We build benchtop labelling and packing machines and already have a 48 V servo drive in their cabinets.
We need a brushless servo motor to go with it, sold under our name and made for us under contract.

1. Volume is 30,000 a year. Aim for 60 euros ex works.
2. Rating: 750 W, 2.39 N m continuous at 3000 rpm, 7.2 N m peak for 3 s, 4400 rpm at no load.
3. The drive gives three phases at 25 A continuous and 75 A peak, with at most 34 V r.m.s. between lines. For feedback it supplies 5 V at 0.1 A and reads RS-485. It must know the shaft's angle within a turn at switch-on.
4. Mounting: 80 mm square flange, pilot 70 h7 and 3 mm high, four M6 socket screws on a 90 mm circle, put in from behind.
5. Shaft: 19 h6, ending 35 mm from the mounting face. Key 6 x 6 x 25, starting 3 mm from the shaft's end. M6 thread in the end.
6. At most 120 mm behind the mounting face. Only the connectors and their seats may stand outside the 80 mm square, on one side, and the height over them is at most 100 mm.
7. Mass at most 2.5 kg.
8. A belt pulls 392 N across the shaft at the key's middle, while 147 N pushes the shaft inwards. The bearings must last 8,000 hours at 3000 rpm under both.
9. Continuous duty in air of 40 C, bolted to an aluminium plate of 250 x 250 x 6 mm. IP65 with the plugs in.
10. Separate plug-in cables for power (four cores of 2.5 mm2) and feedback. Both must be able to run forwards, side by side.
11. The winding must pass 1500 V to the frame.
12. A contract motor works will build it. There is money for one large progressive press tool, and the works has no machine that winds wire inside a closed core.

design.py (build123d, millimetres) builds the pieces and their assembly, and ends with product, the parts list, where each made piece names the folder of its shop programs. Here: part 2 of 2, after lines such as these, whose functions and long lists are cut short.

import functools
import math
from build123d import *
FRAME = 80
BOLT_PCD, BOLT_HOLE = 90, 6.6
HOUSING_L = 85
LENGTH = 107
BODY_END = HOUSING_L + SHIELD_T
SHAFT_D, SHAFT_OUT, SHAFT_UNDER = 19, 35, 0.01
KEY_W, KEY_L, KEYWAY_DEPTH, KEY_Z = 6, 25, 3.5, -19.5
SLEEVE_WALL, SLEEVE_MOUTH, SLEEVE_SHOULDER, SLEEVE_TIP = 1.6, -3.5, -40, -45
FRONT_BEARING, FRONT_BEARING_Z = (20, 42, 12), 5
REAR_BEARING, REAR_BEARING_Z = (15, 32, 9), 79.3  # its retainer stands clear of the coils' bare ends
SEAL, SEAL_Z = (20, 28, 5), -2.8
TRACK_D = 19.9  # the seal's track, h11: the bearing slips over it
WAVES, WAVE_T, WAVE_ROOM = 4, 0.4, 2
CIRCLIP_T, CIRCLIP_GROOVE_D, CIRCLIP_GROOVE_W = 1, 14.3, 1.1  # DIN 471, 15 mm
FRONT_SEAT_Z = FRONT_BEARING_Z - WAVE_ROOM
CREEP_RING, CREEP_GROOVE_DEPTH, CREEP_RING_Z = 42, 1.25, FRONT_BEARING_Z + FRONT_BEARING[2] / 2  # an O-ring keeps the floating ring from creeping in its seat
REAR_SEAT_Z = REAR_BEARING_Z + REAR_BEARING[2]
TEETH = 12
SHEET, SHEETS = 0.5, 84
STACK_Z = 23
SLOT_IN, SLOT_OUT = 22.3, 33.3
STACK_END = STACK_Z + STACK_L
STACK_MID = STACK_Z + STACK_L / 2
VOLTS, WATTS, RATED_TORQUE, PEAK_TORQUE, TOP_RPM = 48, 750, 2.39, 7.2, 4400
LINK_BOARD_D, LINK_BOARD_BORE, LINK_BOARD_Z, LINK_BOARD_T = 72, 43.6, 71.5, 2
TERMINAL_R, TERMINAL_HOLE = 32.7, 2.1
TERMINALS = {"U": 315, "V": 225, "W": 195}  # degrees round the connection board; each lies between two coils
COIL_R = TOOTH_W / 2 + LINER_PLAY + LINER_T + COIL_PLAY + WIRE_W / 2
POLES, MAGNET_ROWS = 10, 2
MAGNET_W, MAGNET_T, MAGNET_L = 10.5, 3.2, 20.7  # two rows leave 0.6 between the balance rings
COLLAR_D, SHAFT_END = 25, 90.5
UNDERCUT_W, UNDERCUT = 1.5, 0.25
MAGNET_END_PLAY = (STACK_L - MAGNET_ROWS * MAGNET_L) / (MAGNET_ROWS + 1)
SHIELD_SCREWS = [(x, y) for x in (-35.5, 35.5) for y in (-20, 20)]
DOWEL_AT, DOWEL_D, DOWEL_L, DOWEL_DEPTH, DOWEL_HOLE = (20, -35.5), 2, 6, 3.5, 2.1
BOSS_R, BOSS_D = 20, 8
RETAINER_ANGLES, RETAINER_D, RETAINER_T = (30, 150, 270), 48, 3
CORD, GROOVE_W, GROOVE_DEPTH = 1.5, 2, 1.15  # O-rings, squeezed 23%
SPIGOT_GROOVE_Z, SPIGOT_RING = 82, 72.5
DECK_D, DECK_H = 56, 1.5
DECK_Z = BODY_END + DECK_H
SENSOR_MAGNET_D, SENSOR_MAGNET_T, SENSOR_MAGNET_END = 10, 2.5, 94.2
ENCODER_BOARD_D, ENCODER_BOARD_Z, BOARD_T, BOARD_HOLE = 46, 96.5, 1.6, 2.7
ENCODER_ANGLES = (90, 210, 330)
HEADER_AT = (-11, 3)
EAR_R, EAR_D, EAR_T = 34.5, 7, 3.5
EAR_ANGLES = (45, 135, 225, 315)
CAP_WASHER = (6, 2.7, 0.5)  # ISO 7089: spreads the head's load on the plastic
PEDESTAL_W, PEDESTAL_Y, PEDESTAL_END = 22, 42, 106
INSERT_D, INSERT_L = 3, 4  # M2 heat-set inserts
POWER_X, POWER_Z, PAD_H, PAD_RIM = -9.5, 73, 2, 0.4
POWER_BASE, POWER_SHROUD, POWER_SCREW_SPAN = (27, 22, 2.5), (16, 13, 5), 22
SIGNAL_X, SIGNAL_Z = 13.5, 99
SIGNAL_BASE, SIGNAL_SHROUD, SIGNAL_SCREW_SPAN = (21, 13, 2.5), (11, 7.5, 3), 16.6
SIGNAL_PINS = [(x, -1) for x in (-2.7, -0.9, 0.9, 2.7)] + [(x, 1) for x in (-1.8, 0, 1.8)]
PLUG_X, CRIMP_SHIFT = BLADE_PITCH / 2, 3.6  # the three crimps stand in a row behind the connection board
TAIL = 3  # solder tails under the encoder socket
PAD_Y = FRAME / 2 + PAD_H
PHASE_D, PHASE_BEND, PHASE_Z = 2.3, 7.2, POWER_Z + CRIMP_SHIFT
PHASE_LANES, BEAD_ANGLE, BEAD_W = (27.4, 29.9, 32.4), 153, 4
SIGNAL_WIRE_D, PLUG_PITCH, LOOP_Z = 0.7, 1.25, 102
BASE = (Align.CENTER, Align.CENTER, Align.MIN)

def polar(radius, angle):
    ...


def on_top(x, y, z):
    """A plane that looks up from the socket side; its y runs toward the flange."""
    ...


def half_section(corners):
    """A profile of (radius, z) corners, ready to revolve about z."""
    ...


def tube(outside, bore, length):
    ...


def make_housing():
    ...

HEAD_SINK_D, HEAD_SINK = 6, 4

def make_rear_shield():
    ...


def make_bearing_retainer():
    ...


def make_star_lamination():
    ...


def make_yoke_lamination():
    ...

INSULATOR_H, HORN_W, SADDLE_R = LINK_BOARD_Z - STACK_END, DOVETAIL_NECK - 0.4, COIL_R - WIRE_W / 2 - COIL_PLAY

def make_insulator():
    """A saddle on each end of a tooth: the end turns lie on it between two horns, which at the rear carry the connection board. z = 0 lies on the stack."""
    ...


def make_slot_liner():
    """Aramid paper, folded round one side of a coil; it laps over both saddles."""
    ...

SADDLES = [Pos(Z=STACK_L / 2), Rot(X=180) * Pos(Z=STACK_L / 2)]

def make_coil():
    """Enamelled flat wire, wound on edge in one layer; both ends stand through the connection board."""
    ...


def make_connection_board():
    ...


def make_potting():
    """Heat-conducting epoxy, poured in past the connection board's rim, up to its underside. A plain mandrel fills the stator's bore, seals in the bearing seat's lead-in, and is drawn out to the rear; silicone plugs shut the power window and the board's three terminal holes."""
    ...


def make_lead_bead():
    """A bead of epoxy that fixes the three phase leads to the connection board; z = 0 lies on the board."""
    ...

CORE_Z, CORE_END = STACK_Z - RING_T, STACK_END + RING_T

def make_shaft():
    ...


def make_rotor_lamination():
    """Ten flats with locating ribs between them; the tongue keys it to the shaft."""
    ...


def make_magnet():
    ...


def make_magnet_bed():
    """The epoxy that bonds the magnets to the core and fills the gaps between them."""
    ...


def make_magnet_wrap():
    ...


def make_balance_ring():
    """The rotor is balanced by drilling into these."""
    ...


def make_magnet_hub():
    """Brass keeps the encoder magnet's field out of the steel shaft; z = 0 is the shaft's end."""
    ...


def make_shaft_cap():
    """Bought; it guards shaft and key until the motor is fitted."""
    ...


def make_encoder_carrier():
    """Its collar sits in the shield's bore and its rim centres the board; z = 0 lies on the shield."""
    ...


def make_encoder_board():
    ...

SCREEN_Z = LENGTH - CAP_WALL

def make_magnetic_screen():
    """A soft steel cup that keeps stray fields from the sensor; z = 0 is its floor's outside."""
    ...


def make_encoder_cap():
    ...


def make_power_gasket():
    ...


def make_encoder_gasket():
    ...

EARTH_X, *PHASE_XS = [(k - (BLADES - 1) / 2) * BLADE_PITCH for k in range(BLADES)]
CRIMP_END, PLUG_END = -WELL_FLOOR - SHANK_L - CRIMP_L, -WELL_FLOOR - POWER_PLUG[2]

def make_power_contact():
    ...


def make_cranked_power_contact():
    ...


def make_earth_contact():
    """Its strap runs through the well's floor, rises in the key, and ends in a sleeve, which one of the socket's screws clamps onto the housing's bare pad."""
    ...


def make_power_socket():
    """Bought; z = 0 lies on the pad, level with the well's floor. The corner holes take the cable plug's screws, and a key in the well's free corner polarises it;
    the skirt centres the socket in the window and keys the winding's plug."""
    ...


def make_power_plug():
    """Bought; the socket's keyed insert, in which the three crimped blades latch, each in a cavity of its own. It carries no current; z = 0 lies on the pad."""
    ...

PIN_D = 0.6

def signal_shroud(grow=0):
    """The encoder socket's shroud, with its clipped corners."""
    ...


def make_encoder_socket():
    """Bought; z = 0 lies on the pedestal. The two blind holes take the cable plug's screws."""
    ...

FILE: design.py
def make_encoder_contact():
    with BuildPart() as pin:
        with Locations((0, 0, -TAIL)):
            Cylinder(PIN_D / 2, TAIL + SIGNAL_BASE[2] + SIGNAL_SHROUD[2] - 0.5, align=BASE)
    return pin.part


def make_encoder_socket_seal():
    """The silicone ring round the shroud, on which the plug seals."""
    with BuildPart() as ring:
        with BuildSketch(Plane.XY.offset(SIGNAL_BASE[2])):
            add(signal_shroud(0.7))
            add(signal_shroud(), mode=Mode.SUBTRACT)
        extrude(amount=1.4)
    return ring.part


PLUG, PLUG_FLOOR, PLUG_IN = (6.25, 5.7, 3.2), 0.5, 1.2


def make_encoder_header():
    """JST GH, four poles, side entry; its mouth looks along -y."""
    with BuildPart() as header:
        Box(8.25, 4.05, 4.25, align=BASE)
        with Locations((0, PLUG_IN - PLUG[1] / 2, PLUG_FLOOR)):
            Box(PLUG[0] + 0.1, PLUG[1], PLUG[2] + 0.1, align=BASE, mode=Mode.SUBTRACT)
    return header.part


def make_encoder_plug():
    with BuildPart() as plug:
        with Locations((0, PLUG_IN - PLUG[1] / 2, PLUG_FLOOR)):
            Box(*PLUG, align=BASE)
    return plug.part


# ---------------------------------------------------------------- standard parts


def raceway(bore, outside, width, play=0):
    """The inner ring's outside, with the groove that the balls run in; they are drawn as part of the outer ring."""
    land, floor, half = bore / 2 + 0.16 * (outside - bore) + play, bore / 2 + 0.13 * (outside - bore) + play, width / 6 - play
    return [(land, 0), (land, width / 2 - half), (floor, width / 2 - half), (floor, width / 2 + half), (land, width / 2 + half), (land, width)]


def inner_ring(bore, outside, width):
    with BuildPart(mode=Mode.PRIVATE) as ring:
        revolve(half_section([(bore / 2, 0), *raceway(bore, outside, width), (bore / 2, width)]), Axis.Z)
    return ring.part


def outer_ring(bore, outside, width):
    r = outside / 2
    with BuildPart(mode=Mode.PRIVATE) as ring:
        revolve(half_section([(r, 0.3), (r - 0.3, 0), *raceway(bore, outside, width, 0.03), (r - 0.3, width), (r, width - 0.3)]), Axis.Z)
    return ring.part


def make_wave_washer():
    """3 mm high when free; fitted, it presses the front bearing's outer ring with 90 N."""
    t, rise = WAVE_T, WAVE_ROOM - WAVE_T + 0.2
    rims = [Edge.make_spline([Vector(*polar(r, a), rise / 2 * (1 + math.cos(math.radians(WAVES * a))) - 0.1) for a in range(0, 360, 15)], periodic=True) for r in (17.5, 20.5)]
    with BuildPart() as washer:
        add(Solid.extrude(Face.make_surface_from_curves(*rims), (0, 0, t)))
    return washer.part


def make_shaft_seal():
    """Its open side and sprung lip face outdoors, at z = 0; grease lies between that lip and the second one at its back."""
    r, outside, width = TRACK_D / 2, SEAL[1] / 2, SEAL[2]
    with BuildPart() as seal:
        revolve(half_section([(outside - 1.3, 0), (outside - 0.3, 0), (outside + 0.1, 0.6), (outside + 0.1, width - 0.5), (outside - 0.3, width), (r + 0.5, width),
                              (r - 0.05, width - 0.1), (r + 0.8, width - 1.1), (r + 0.6, width - 1.5), (r - 0.1, 1.4), (r + 0.6, 0.6), (r + 1.7, 0.6),
                              (r + 1.5, width - 1.3), (outside - 1.3, width - 1.3)]), Axis.Z)
        with Locations((0, 0, 1.6)):
            Torus(r + 1.7, 0.55)  # garter spring
    return seal.part


def o_ring(bore):
    with BuildPart(mode=Mode.PRIVATE) as ring:
        Torus((bore + CORD) / 2, CORD / 2)
    return ring.part


def make_circlip():
    with BuildPart() as clip:
        with BuildSketch():
            with Locations((0, -0.5)):
                Circle(CIRCLIP_GROOVE_D / 2 + 1.7)
            with Locations((-2.3, 8.8), (2.3, 8.8)):
                Circle(1.8)
                Circle(0.85, mode=Mode.SUBTRACT)
            Circle(CIRCLIP_GROOVE_D / 2, mode=Mode.SUBTRACT)
            with Locations((0, 8)):
                Rectangle(1.4, 8, mode=Mode.SUBTRACT)
        extrude(amount=CIRCLIP_T)
    return clip.part


def make_key():
    with BuildPart() as key:
        with BuildSketch():
            SlotOverall(KEY_L, KEY_W, rotation=90)
        extrude(amount=KEY_W)
    return key.part


def make_insert():
    with BuildPart() as insert:
        with Locations((0, 0, -INSERT_L)):
            add(tube(INSERT_D, 2, INSERT_L))
    return insert.part


def rod(d, length, edge=0.2):
    with BuildPart(mode=Mode.PRIVATE) as pin:
        Cylinder(d / 2, length, align=BASE)
        chamfer(pin.edges().filter_by(GeomType.CIRCLE), edge)
    return pin.part


def cap_screw(d, length):
    """ISO 4762"""
    head, key = {2.5: (4.5, 2), 3: (5.5, 2.5)}[d]
    with BuildPart(mode=Mode.PRIVATE) as screw:
        revolve(half_section([(0, -length), (0.38 * d, -length), (d / 2, 0.12 * d - length), (d / 2, 0), (head / 2, 0), (head / 2, 0.9 * d), (head / 2 - 0.25, d), (0, d)]), Axis.Z)
        with BuildSketch(Plane.XY.offset(d)):
            RegularPolygon(key / 2, 6, major_radius=False)
        extrude(amount=-0.55 * d, mode=Mode.SUBTRACT)
    return screw.part


def pan_screw(d, length):
    """ISO 7045"""
    head, high = {2: (4, 1.6), 2.5: (5, 2.1)}[d]
    with BuildPart(mode=Mode.PRIVATE) as screw:
        revolve(half_section([(0, -length), (0.38 * d, -length), (d / 2, 0.12 * d - length), (d / 2, 0), (head / 2, 0), (head / 2, high, 0.55 * high), (0, high)]), Axis.Z)
        with BuildSketch(Plane.XY.offset(high)):
            Rectangle(head / 2, d / 5)
            Rectangle(d / 5, head / 2)
        extrude(amount=-0.6 * high, mode=Mode.SUBTRACT)
    return screw.part


# ---------------------------------------------------------------- assembly

MOTOR = Plane((0, 0, FRAME / 2), x_dir=(-1, 0, 0), z_dir=(0, 1, 0)).location  # lying on its side, sockets up


def at(z=0, xy=(0, 0), turn=0):
    return MOTOR * Pos(*xy, z) * Rot(Z=turn)


def point(x, y, z):
    return list((MOTOR * Pos(x, y, z)).position)


def way(x, y, z):
    return [-x, z, y]


if __name__ == "__main__":
    power = MOTOR * on_top(POWER_X, PAD_Y, POWER_Z).location
    signal = MOTOR * on_top(SIGNAL_X, PEDESTAL_Y, SIGNAL_Z).location
    header = at(ENCODER_BOARD_Z + BOARD_T, HEADER_AT)
    layers = [at(STACK_Z + k * SHEET) for k in range(SHEETS)]
    tooth_angles = [360 / TEETH * k for k in range(TEETH)]
    pole_angles = [360 / POLES * k for k in range(POLES)]
    star, yoke, core = make_star_lamination(), make_yoke_lamination(), make_rotor_lamination()
    insulator, liner, coil, magnet, ring = make_insulator(), make_slot_liner(), make_coil(), make_magnet(), make_balance_ring()
    contact, pin, insert = make_power_contact(), make_encoder_contact(), make_insert()
    m3x12, m25x8, m25x12, m2x5 = cap_screw(3, 12), cap_screw(2.5, 8), pan_screw(2.5, 12), pan_screw(2, 5)
    washer = tube(*CAP_WASHER)

    assembly = Compound(children=[
        at() * make_housing(),  # Housing-1
        at() * make_rear_shield(),  # Rear shield-1
        at() * make_encoder_cap(),  # Encoder cap-1
        *[layer * star for layer in layers],  # Star lamination
        *[layer * yoke for layer in layers],  # Yoke lamination
        *[at(STACK_MID, turn=a) * end * insulator for a in tooth_angles for end in SADDLES],  # Insulator
        *[at(STACK_MID, turn=a) * Rot(X=side) * liner for a in tooth_angles for side in (0, 180)],  # Slot liner
        *[at(STACK_MID, turn=a) * coil for a in tooth_angles],  # Coil
        at(LINK_BOARD_Z) * make_connection_board(),  # Connection board-1
        at() * make_potting(),  # Potting-1
        at(LINK_BOARD_Z + LINK_BOARD_T, turn=BEAD_ANGLE) * make_lead_bead(),  # Lead bead-1
        at() * make_shaft(),  # Shaft-1
        *[layer * core for layer in layers],  # Rotor lamination
        *[at(STACK_Z + MAGNET_END_PLAY + row * (MAGNET_L + MAGNET_END_PLAY), turn=a) * magnet for row in range(MAGNET_ROWS) for a in pole_angles],  # Magnet
        at(STACK_Z) * make_magnet_bed(),  # Magnet bed-1
        at(CORE_Z) * make_magnet_wrap(),  # Magnet wrap-1
        *[at(z) * ring for z in (CORE_Z, STACK_END)],  # Balance ring
        at(FRONT_BEARING_Z) * inner_ring(*FRONT_BEARING),  # Front bearing inner ring-1
        at(FRONT_BEARING_Z) * outer_ring(*FRONT_BEARING),  # Front bearing outer ring-1
        at(REAR_BEARING_Z) * inner_ring(*REAR_BEARING),  # Rear bearing inner ring-1
        at(REAR_BEARING_Z) * outer_ring(*REAR_BEARING),  # Rear bearing outer ring-1
        at(FRONT_SEAT_Z) * make_wave_washer(),  # Wave washer-1
        at(REAR_SEAT_Z) * make_circlip(),  # Circlip-1
        at(REAR_BEARING_Z - RETAINER_T) * make_bearing_retainer(),  # Bearing retainer-1
        at(SEAL_Z) * make_shaft_seal(),  # Shaft seal-1
        at(CREEP_RING_Z) * o_ring(CREEP_RING),  # Bearing O-ring-1
        at(SPIGOT_GROOVE_Z) * o_ring(SPIGOT_RING),  # Shield O-ring-1
        at(BODY_END - GROOVE_DEPTH / 2) * o_ring(DECK_D),  # Cap O-ring-1
        at(HOUSING_L - DOWEL_L / 2, DOWEL_AT) * rod(DOWEL_D, DOWEL_L),  # Dowel-1
        MOTOR * on_top(0, SHAFT_D / 2 - KEYWAY_DEPTH, KEY_Z).location * make_key(),  # Key-1
        at() * make_shaft_cap(),  # Shaft cap-1
        at(SHAFT_END) * make_magnet_hub(),  # Magnet hub-1
        at(SENSOR_MAGNET_END - SENSOR_MAGNET_T) * rod(SENSOR_MAGNET_D, SENSOR_MAGNET_T),  # Encoder magnet-1
        at(DECK_Z) * make_encoder_carrier(),  # Encoder carrier-1
        at(ENCODER_BOARD_Z) * make_encoder_board(),  # Encoder board-1
        header * make_encoder_header(),  # Encoder header-1
        header * make_encoder_plug(),  # Encoder plug-1
        at(SCREEN_Z) * make_magnetic_screen(),  # Magnetic screen-1
        power * make_power_gasket(),  # Power gasket-1
        power * make_power_socket(),  # Power socket-1
        *[power * Pos(X=x) * contact for x in PHASE_XS[::2]],  # Power contact
        power * Pos(X=PLUG_X) * make_cranked_power_contact(),  # Cranked power contact-1
        power * make_earth_contact(),  # Earth contact-1
        power * make_power_plug(),  # Power plug-1
        *[signal * Pos(side * SIGNAL_SCREW_SPAN / 2) * insert for side in (-1, 1)],  # Insert
        signal * make_encoder_gasket(),  # Encoder gasket-1
        signal * make_encoder_socket(),  # Encoder socket-1
        signal * make_encoder_socket_seal(),  # Encoder socket seal-1
        *[signal * Pos(x, y) * pin for x, y in SIGNAL_PINS],  # Encoder contact
        *[at(BODY_END, xy) * m3x12 for xy in SHIELD_SCREWS],  # Shield screw
        *[at(DECK_Z - HEAD_SINK, polar(BOSS_R, a)) * m3x12 for a in RETAINER_ANGLES],  # Retainer screw
        *[at(BODY_END + EAR_T, polar(EAR_R, a)) * washer for a in EAR_ANGLES],  # Cap washer
        *[at(BODY_END + EAR_T + CAP_WASHER[2], polar(EAR_R, a)) * m25x8 for a in EAR_ANGLES],  # Cap screw
        *[at(ENCODER_BOARD_Z + BOARD_T, polar(BOSS_R, a)) * m25x12 for a in ENCODER_ANGLES],  # Encoder screw
        *[power * Pos(side * POWER_SCREW_SPAN / 2, 0, POWER_BASE[2]) * m2x5 for side in (-1, 1)],  # Socket screw
        *[signal * Pos(side * SIGNAL_SCREW_SPAN / 2, 0, SIGNAL_BASE[2]) * m2x5 for side in (-1, 1)],  # Socket screw
    ])

    def copies(name, count, first=1):
        return [f"{name}-{k}" for k in range(first, first + count)]

    def put(names, side=None, travel=20):
        names = [names] if isinstance(names, str) else names
        return {"put": names, "from": side, "travel": travel} if side else {"put": names}

    def stack(group, name):
        first, *rest = copies(name, SHEETS)
        return {"group": group, "steps": [put(first), *[put(sheet, REAR, 3) for sheet in rest]]}

    def into_coil(name, angle, shift):
        """In through the coil's window, then shifted onto its turns."""
        return {"put": [name], "path": [way(*shift), way(*polar(SLOT_OUT - SLOT_IN + 3, angle), 0)]}

    def bonded(name):
        sheets = copies(name, SHEETS)
        return [[a, b, "glue"] for a, b in zip(sheets, sheets[1:])]

    def made(folder, material, finish, **more):
        return {"folder": folder, "material": material, "finish": finish, **more}

    def bought(name, material, finish, grams, **more):
        return {"bought": name, "material": material, "finish": finish, "grams": grams, **more}

    def station(place, heading):
        return ["frame", point(*place), way(*heading)]

    def lane(radius, angle, z):
        """A place on a lead's way round the axis."""
        return station((*polar(radius, angle), z), (*polar(1, angle + 90), 0))

    def phase_lead(k, angle, colour):
        """From its blade's crimp round the connection board in a lane of its own, through the bead, then over an arch down into its terminal."""
        radius, board = PHASE_LANES[k], LINK_BOARD_Z + LINK_BOARD_T
        (x, y), heading = polar(TERMINAL_R, angle), angle + 60 + 10 * k
        dx, dy = polar(1, heading)
        return {"d": PHASE_D, "finish": f"{colour} plastic", "through": [
            *[station((POWER_X + PHASE_XS[-1 - k], PAD_Y + z, PHASE_Z), (0, -1, 0)) for z in (CRIMP_END, PLUG_END)],
            lane(radius - 1.5, 122, PHASE_Z),
            *[lane(radius, a, PHASE_Z) for a in range(BEAD_ANGLE, angle - 35, 30)],
            station((x - PHASE_BEND * dx, y - PHASE_BEND * dy, board + PHASE_BEND), (dx, dy, 0)),
            station((x, y, board), (0, 0, -1))]}

    def encoder_wire(k, colour):
        """From the plug in a service loop over the board, and through the duct to the socket."""
        plug_x, plug_y = HEADER_AT[0] + (1.5 - k) * PLUG_PITCH, HEADER_AT[1] + PLUG_IN - PLUG[1]
        pin_x, pin_z = SIGNAL_X + SIGNAL_PINS[k][0], SIGNAL_Z - SIGNAL_PINS[k][1]
        return {"d": SIGNAL_WIRE_D, "finish": f"{colour} plastic", "through": [
            station((plug_x, plug_y, ENCODER_BOARD_Z + BOARD_T + PLUG_FLOOR + PLUG[2] / 2), (0, -1, 0)),
            station(((plug_x + pin_x) / 2, plug_y - (pin_x - plug_x) / 2, LOOP_Z), (1, 0, 0)),
            station((pin_x, plug_y, LOOP_Z), (0, 1, 0)),
            *[station((pin_x, y, pin_z), (0, 1, 0)) for y in (BOSS_R - 4, PEDESTAL_Y - TAIL)]]}

    REAR, FRONT, TOP, BOTTOM = way(0, 0, 1), way(0, 0, -1), way(0, 1, 0), way(0, -1, 0)
    PAINT, ALLOY, IRON = "#39454a paint", "aluminium A380", "electrical steel M400-50A"
    POWER_SOCKET, SIGNAL_SOCKET = "servo power socket, flange shell for a 3-pole crimp insert, with earth tab 2.8 x 0.8, 60 V, IP65", "servo encoder socket, 7 poles, 1 A, IP65"
    POWER_INSERT = "keyed 3-pole crimp insert for the power socket, silver-plated copper tabs 2.8 x 0.8 on a staggered 6 mm grid for MCP 2.8 high-current receptacles, 14 AWG, 25 A (75 A for 3 s) 60 V, 150 C"
    phase_blades = [*copies("Power contact", 2), "Cranked power contact-1"]
    rotor = ["Shaft-1", *copies("Rotor lamination", SHEETS), *copies("Magnet", POLES * MAGNET_ROWS), "Magnet bed-1", "Magnet wrap-1", *copies("Balance ring", 2),
             "Front bearing inner ring-1", "Rear bearing inner ring-1", "Circlip-1", "Key-1", "Magnet hub-1", "Encoder magnet-1"]

    product = {
        "name": f"Servo motor, {FRAME} mm frame, {WATTS} W, {VOLTS} V",
        "yearly": 30000,
        "pieces": {
            "Housing": made("housing", ALLOY, PAINT, inside="aluminium"),
            "Rear shield": made("rear_shield", ALLOY, PAINT),
            "Encoder cap": made("encoder_cap", "PBT-GF30", "#39454a plastic"),
            "Star lamination": made("star_lamination", IRON, "steel"),
            "Yoke lamination": made("yoke_lamination", IRON, "steel"),
            "Insulator": made("insulator", "PPS-GF40", "#5a4632 plastic"),
            "Coil": made("coil", "copper", "copper"),  # its class H enamel is stripped at the ends, and isn't drawn
            "Connection board": made("connection_board", "FR4", "green plastic"),
            "Shaft": made("shaft", "alloy steel 42CrMo4", "steel"),
            "Rotor lamination": made("rotor_lamination", IRON, "steel"),
            "Balance ring": made("balance_ring", "brass C260", "brass"),
            "Bearing retainer": made("bearing_retainer", "structural steel S355", "zinc steel"),
            "Magnet hub": made("magnet_hub", "brass C360", "brass"),
            "Encoder carrier": made("encoder_carrier", "PBT-GF30", "black plastic"),
            "Encoder board": made("encoder_board", "FR4", "green plastic"),
            "Magnetic screen": made("magnetic_screen", "steel DC01", "zinc steel"),
            "Power gasket": made("power_gasket", "rubber FKM", "black rubber"),
            "Encoder gasket": made("encoder_gasket", "rubber FKM", "black rubber"),
            "Potting": bought("heat-conducting epoxy potting resin, class F", "resin", "#d9d2bd plastic", 95),
            "Slot liner": bought("aramid paper slot liner 0.2, class H, cut and folded from the roll", "card", "#e8dcb5 plastic", 0.14, flexible=True),
            "Lead bead": bought("epoxy potting resin, thixotropic, class F", "resin", "#d9d2bd plastic", 0.25),
            "Magnet": bought(f"NdFeB N45SH segment magnet {MAGNET_W} x {MAGNET_T} x {MAGNET_L}, nickel plated", "NdFeB", "nickel", 4.8),  # magnetised on the rotor, north and south in turn
            "Magnet bed": bought("epoxy resin for bonding and potting magnets, class H", "resin", "#6f7274 plastic", 3),
            "Magnet wrap": bought("glass banding tape 0.2, resin impregnated", "glass fibre", "#b9a562 plastic", 2),
            # Both bearings are shielded, of C3 clearance and filled for life with a 160 C polyurea grease; each is drawn as two plain rings
            "Front bearing inner ring": {"bought": "BEARING 6004"},
            "Front bearing outer ring": {"bought": "BEARING 6004"},
            "Rear bearing inner ring": {"bought": "BEARING 6002"},
            "Rear bearing outer ring": {"bought": "BEARING 6002"},
            "Wave washer": bought("wave spring washer 35 x 41 x 0.4, four waves, free height 3", "spring steel", "blackened steel", 1.2, flexible=True),
            "Circlip": bought("circlip DIN 471 15 x 1", "spring steel", "blackened steel", 0.7, flexible=True),
            "Shaft seal": bought("radial shaft seal DIN 3760 AS 20 x 28 x 5, FKM, sprung lip and dust lip, greased", "rubber FKM", "black rubber", 3),
            "Bearing O-ring": {"bought": f"ORING {CREEP_RING}x{CORD}", "material": "rubber FKM"},
            "Shield O-ring": {"bought": f"ORING {SPIGOT_RING}x{CORD}", "material": "rubber FKM"},
            "Cap O-ring": {"bought": f"ORING {DECK_D}x{CORD}", "material": "rubber FKM"},
            "Dowel": {"bought": "ISO2338 2x6"},
            "Key": bought("parallel key DIN 6885 A 6 x 6 x 25", "steel C45", "steel", 6.7),
            "Shaft cap": bought("round dip-moulded vinyl cap for a 19 mm shaft, 40 deep, black", "soft PVC", "#08090a plastic", 5, flexible=True),
            "Encoder magnet": bought("NdFeB N35SH disc magnet 10 x 2.5, magnetised across its diameter", "NdFeB", "nickel", 1.5),
            "Encoder header": bought("JST SM04B-GHS-TB header, 4 poles, 1 A, 105 C", "PA6", "white plastic", 0.2),
            "Encoder plug": bought("JST GHR-04V-S plug, 4 poles, 1 A, 105 C", "PBT-GF30", "white plastic", 0.1),
            "Power socket": bought(POWER_SOCKET, "PBT-GF30", "#101214 plastic", 3),
            "Power contact": bought(POWER_INSERT, "copper", "silver", 0.36),
            "Cranked power contact": bought(POWER_INSERT, "copper", "silver", 0.47),
            "Earth contact": bought(POWER_SOCKET, "copper", "silver", 0.55),
            "Power plug": bought(POWER_INSERT, "PPS-GF40", "black plastic", 0.5),
            "Encoder socket": bought(SIGNAL_SOCKET, "PBT-GF30", "#101214 plastic", 1),
            "Encoder socket seal": bought(SIGNAL_SOCKET, "silicone", "light grey plastic", 0.05),
            "Encoder contact": bought(SIGNAL_SOCKET, "brass C260", "brass", 0.02),
            "Cap washer": {"bought": "ISO7089 M2.5", "finish": "blackened steel"},
            "Insert": {"bought": "INSERT M2x4"},
            # All screws come with a thread-locking patch
            "Shield screw": {"bought": "ISO4762 M3x12", "finish": "blackened steel"},
            "Retainer screw": {"bought": "ISO4762 M3x12"},
            "Cap screw": {"bought": "ISO4762 M2.5x8", "finish": "blackened steel"},
            "Encoder screw": {"bought": "ISO7045 M2.5x12"},
            "Socket screw": {"bought": "ISO7045 M2x5"},
        },
        "bodies": {"frame": ["Housing-1"], "rotor": rotor, "shaft cap": ["Shaft cap-1"]},
        "joins": [
            *bonded("Star lamination"), *bonded("Yoke lamination"), *bonded("Rotor lamination"),  # by the bonding varnish that the strip comes with, baked in the stacking fixture
            # The yoke is heated to 150 C, drops over the star with 0.04 of play, and shrinks onto its teeth
            *[[a, b, "press"] for a, b in zip(copies("Star lamination", SHEETS), copies("Yoke lamination", SHEETS))],
            # The housing is heated to 160 C and shrinks onto the stack
            *[[sheet, "Housing-1", "press"] for sheet in copies("Yoke lamination", SHEETS)[round(UNDERCUT_W / SHEET):]],
            *[[sheet, "Shaft-1", "press"] for sheet in copies("Rotor lamination", SHEETS)],
            *[[piece, "Potting-1", "glue"] for piece in ("Housing-1", "Star lamination-1", "Yoke lamination-1", *copies("Insulator", 2 * TEETH), *copies("Slot liner", 2 * TEETH))],
            ["Lead bead-1", "Connection board-1", "glue"],
            *[[piece, "Connection board-1", "solder"] for piece in copies("Coil", TEETH)],
            *[[piece, "Magnet wrap-1", "glue"] for piece in (*copies("Magnet", POLES * MAGNET_ROWS), *copies("Balance ring", 2))],
            *[[piece, "Magnet bed-1", "glue"] for piece in (*copies("Magnet", POLES * MAGNET_ROWS), *copies("Rotor lamination", SHEETS))],
            # The key is tight in its P9 keyway; both are drawn at their nominal width
            *[[piece, "Shaft-1", "press"] for piece in (*copies("Balance ring", 2), "Front bearing inner ring-1", "Rear bearing inner ring-1", "Key-1")],
            ["Circlip-1", "Shaft-1", "snap"],
            ["Magnet hub-1", "Shaft-1", "glue"],
            ["Encoder magnet-1", "Magnet hub-1", "glue"],
            ["Shaft seal-1", "Housing-1", "press"],
            ["Dowel-1", "Housing-1", "press"],  # m6 in a reamed hole; both are drawn at their nominal size
            ["Magnetic screen-1", "Encoder cap-1", "glue"],
            *[[piece, "Encoder cap-1", "press"] for piece in copies("Insert", 2)],  # knurled, and melted in
            ["Encoder header-1", "Encoder board-1", "solder"],
            ["Encoder plug-1", "Encoder header-1", "press"],  # it is held by its own latch
            *[[piece, "Power socket-1", "press"] for piece in phase_blades],  # each blade's barbs bite in its slot in the socket's floor; they aren't drawn
        ],
        "joints": [
            {"name": "shaft", "type": "hinge", "on": "frame", "moves": "rotor", "at": point(0, 0, 0), "axis": REAR},
            {"name": "shaft cap", "type": "slide", "on": "rotor", "moves": "shaft cap", "at": point(0, 0, -SHAFT_OUT), "axis": FRONT, "range": [0, 50], "loose": True},
        ],
        "drives": [{"joint": "shaft", "by": ["Coil-1", "Magnet-1"], "rated": RATED_TORQUE, "peak": PEAK_TORQUE, "speed": 6 * TOP_RPM, "brake": False}],
        "tools": [{"on": "Shaft-1", "at": point(0, 0, KEY_Z), "payload_kg": 40}],
        # Rails: 48 V DC from the cabinet's supply feeds the servo drive there (25 A, 75 A peak), which gives three phases of
        #   20 A rated and 62 A peak, and 5 V, 0.1 A for the encoder; the encoder board makes 3.3 V, 0.06 A from that.
        # Motor: drive's bridge, power socket blades 1 to 3, each crimped on its lead U (red), V (white) or W (black), connection board, coils in star.
        #   A blade has 2.2 mm2 of copper, its barrel 2.5 and its lead 2.1; the machine's cable has four cores of 2.5 mm2, each in a sealed MCP 2.8 receptacle.
        # Earth: power socket pin 4, its strap and sleeve, clamped onto the housing's milled pad.
        # Heat: about 85 W at rated load (copper 51, iron 19, bearings and seal 12, board and leads 3) leave through the housing into the machine's flange;
        #   on a 250 x 250 x 6 plate in air of 40 C the case reaches about 95 C. The encoder reports its own temperature, and the drive works out the winding's.
        # Encoder: drive's RS-485 input, encoder socket, 5 V (red), 0 V (black), data pair (blue, white), keyed plug, encoder board.
        # Stop: the machine's stop button opens the drive's torque-off input. The motor has no brake and no fan.
        "cables": [
            *[phase_lead(k, angle, colour) for k, (angle, colour) in enumerate(zip(TERMINALS.values(), ("red", "white", "black")))],
            *[encoder_wire(k, colour) for k, colour in enumerate(("white", "blue", "black", "red"))],
        ],

        "spec": {"grams": 2200, "size": [FRAME, LENGTH - SLEEVE_TIP, None], "mates": [["Housing-1", f"PCD {BOLT_PCD}"]], "volts": VOLTS, "watts": WATTS, "ip": 65,
                 "loads": [{"on": "Shaft-1", "newtons": 392, "way": way(0, -1, 0), "at": point(0, 0, KEY_Z)},
                           {"on": "Shaft-1", "newtons": 147, "way": REAR, "at": point(0, 0, -SHAFT_OUT)},
                           {"joint": "shaft", "newton_metres": PEAK_TORQUE}]},
        "order": [
            stack("star", "Star lamination"),
            stack("yoke", "Yoke lamination"),
            stack("rotor core", "Rotor lamination"),
            *[{"group": f"tooth coil {k}", "steps": [
                put(f"Coil-{k}"),
                *[into_coil(f"Insulator-{2 * k - 1 + end}", a, (0, 0, (2 * end - 1) * 2 * INSULATOR_H)) for end in (0, 1)],
                *[into_coil(f"Slot liner-{2 * k - 1 + side}", a, (*polar((2 * side - 1) * COIL_R, a + 90), 0)) for side in (0, 1)]]} for k, a in enumerate(tooth_angles, 1)],
            {"group": "stator", "steps": [
                put("@star"),
                *[put(f"@tooth coil {k}", way(*polar(1, a), 0)) for k, a in enumerate(tooth_angles, 1)],
                put("@yoke", FRONT, 55),
                put("Connection board-1", REAR)]},  # over a comb that lines the coil ends up
            {"group": "shield", "steps": [
                put("Rear shield-1"),
                put("Shield O-ring-1", FRONT)]},
            {"group": "rotor", "steps": [
                put("Shaft-1"),
                put("Balance ring-1", REAR, 75),
                put("@rotor core", REAR, 75),
                put("Balance ring-2", REAR, 30),
                {"put": ["Magnet bed-1"], "in_place": "poured"},  # it is spread on the core, and the magnets squeeze it up between them
                *[put(f"Magnet-{k}", way(*polar(1, a), 0), 10) for k, a in enumerate(pole_angles * MAGNET_ROWS, 1)],
                {"put": ["Magnet wrap-1"], "in_place": "wound"},
                put(["Front bearing inner ring-1", "Front bearing outer ring-1"], FRONT, 60),
                put("Bearing retainer-1", REAR),
                put(["Rear bearing inner ring-1", "Rear bearing outer ring-1"], REAR),
                put("Circlip-1", REAR),
                put("@shield", REAR),
                put(copies("Retainer screw", 3), REAR)]},  # 0.9 N m
            {"group": "encoder", "steps": [put("Encoder board-1"), put("Encoder header-1", REAR)]},
            {"group": "cap", "steps": [
                put("Encoder cap-1"),
                put("Magnetic screen-1", FRONT),
                put(copies("Insert", 2), TOP),
                put("Encoder gasket-1", TOP),
                put(["Encoder socket-1", "Encoder socket seal-1", *copies("Encoder contact", len(SIGNAL_PINS))], TOP),
                put(copies("Socket screw", 2, first=3), TOP)]},
            {"group": "power socket", "steps": [
                put(["Power socket-1", "Earth contact-1"]),
                put(["Power plug-1", *phase_blades], BOTTOM),  # with the three leads crimped on
                put("Power gasket-1", BOTTOM)]},
            put("Housing-1"),
            put("@stator", REAR, 75),
            {"put": ["Potting-1"], "in_place": "poured"},
            put("@power socket", TOP),  # leads first; they are soldered into the connection board through the open rear
            put(copies("Socket screw", 2), TOP),
            {"put": ["Lead bead-1"], "in_place": "poured"},
            put("Dowel-1", REAR),
            put("Bearing O-ring-1", REAR, 80),
            put("Wave washer-1", REAR, 90),
            put("@rotor", REAR, 130),
            put(copies("Shield screw", 4), REAR),
            put("Shaft seal-1", FRONT, 45),  # greased, over a sleeve that covers keyway and shoulder
            put("Magnet hub-1", REAR),
            put("Encoder magnet-1", REAR),
            put("Encoder carrier-1", REAR),
            put("@encoder", REAR),
            put(copies("Encoder screw", 3), REAR),
            put("Encoder plug-1", way(0, -1, 0), 6),  # it hangs on the cap's four wires, whose loop lets the cap lie beside it
            put("Cap O-ring-1", REAR),
            put("@cap", REAR, 25),
            put(copies("Cap washer", 4), REAR),
            put(copies("Cap screw", 4), REAR),
            put("Key-1", TOP),
            put("Shaft cap-1", FRONT, 45),
        ],
        "show": [
            {"move": {"shaft cap": 50}, "seconds": 1},
            {"move": {"shaft": 90}, "seconds": 0.6},
            {"move": {"shaft": -90}, "seconds": 0.8},
            {"move": {"shaft": 1080}, "seconds": 2.4, "steady": True},
            {"move": {"shaft": 720}, "seconds": 1.2},
        ],
        "stands": False,
        "mounted": ["Housing-1"],
    }
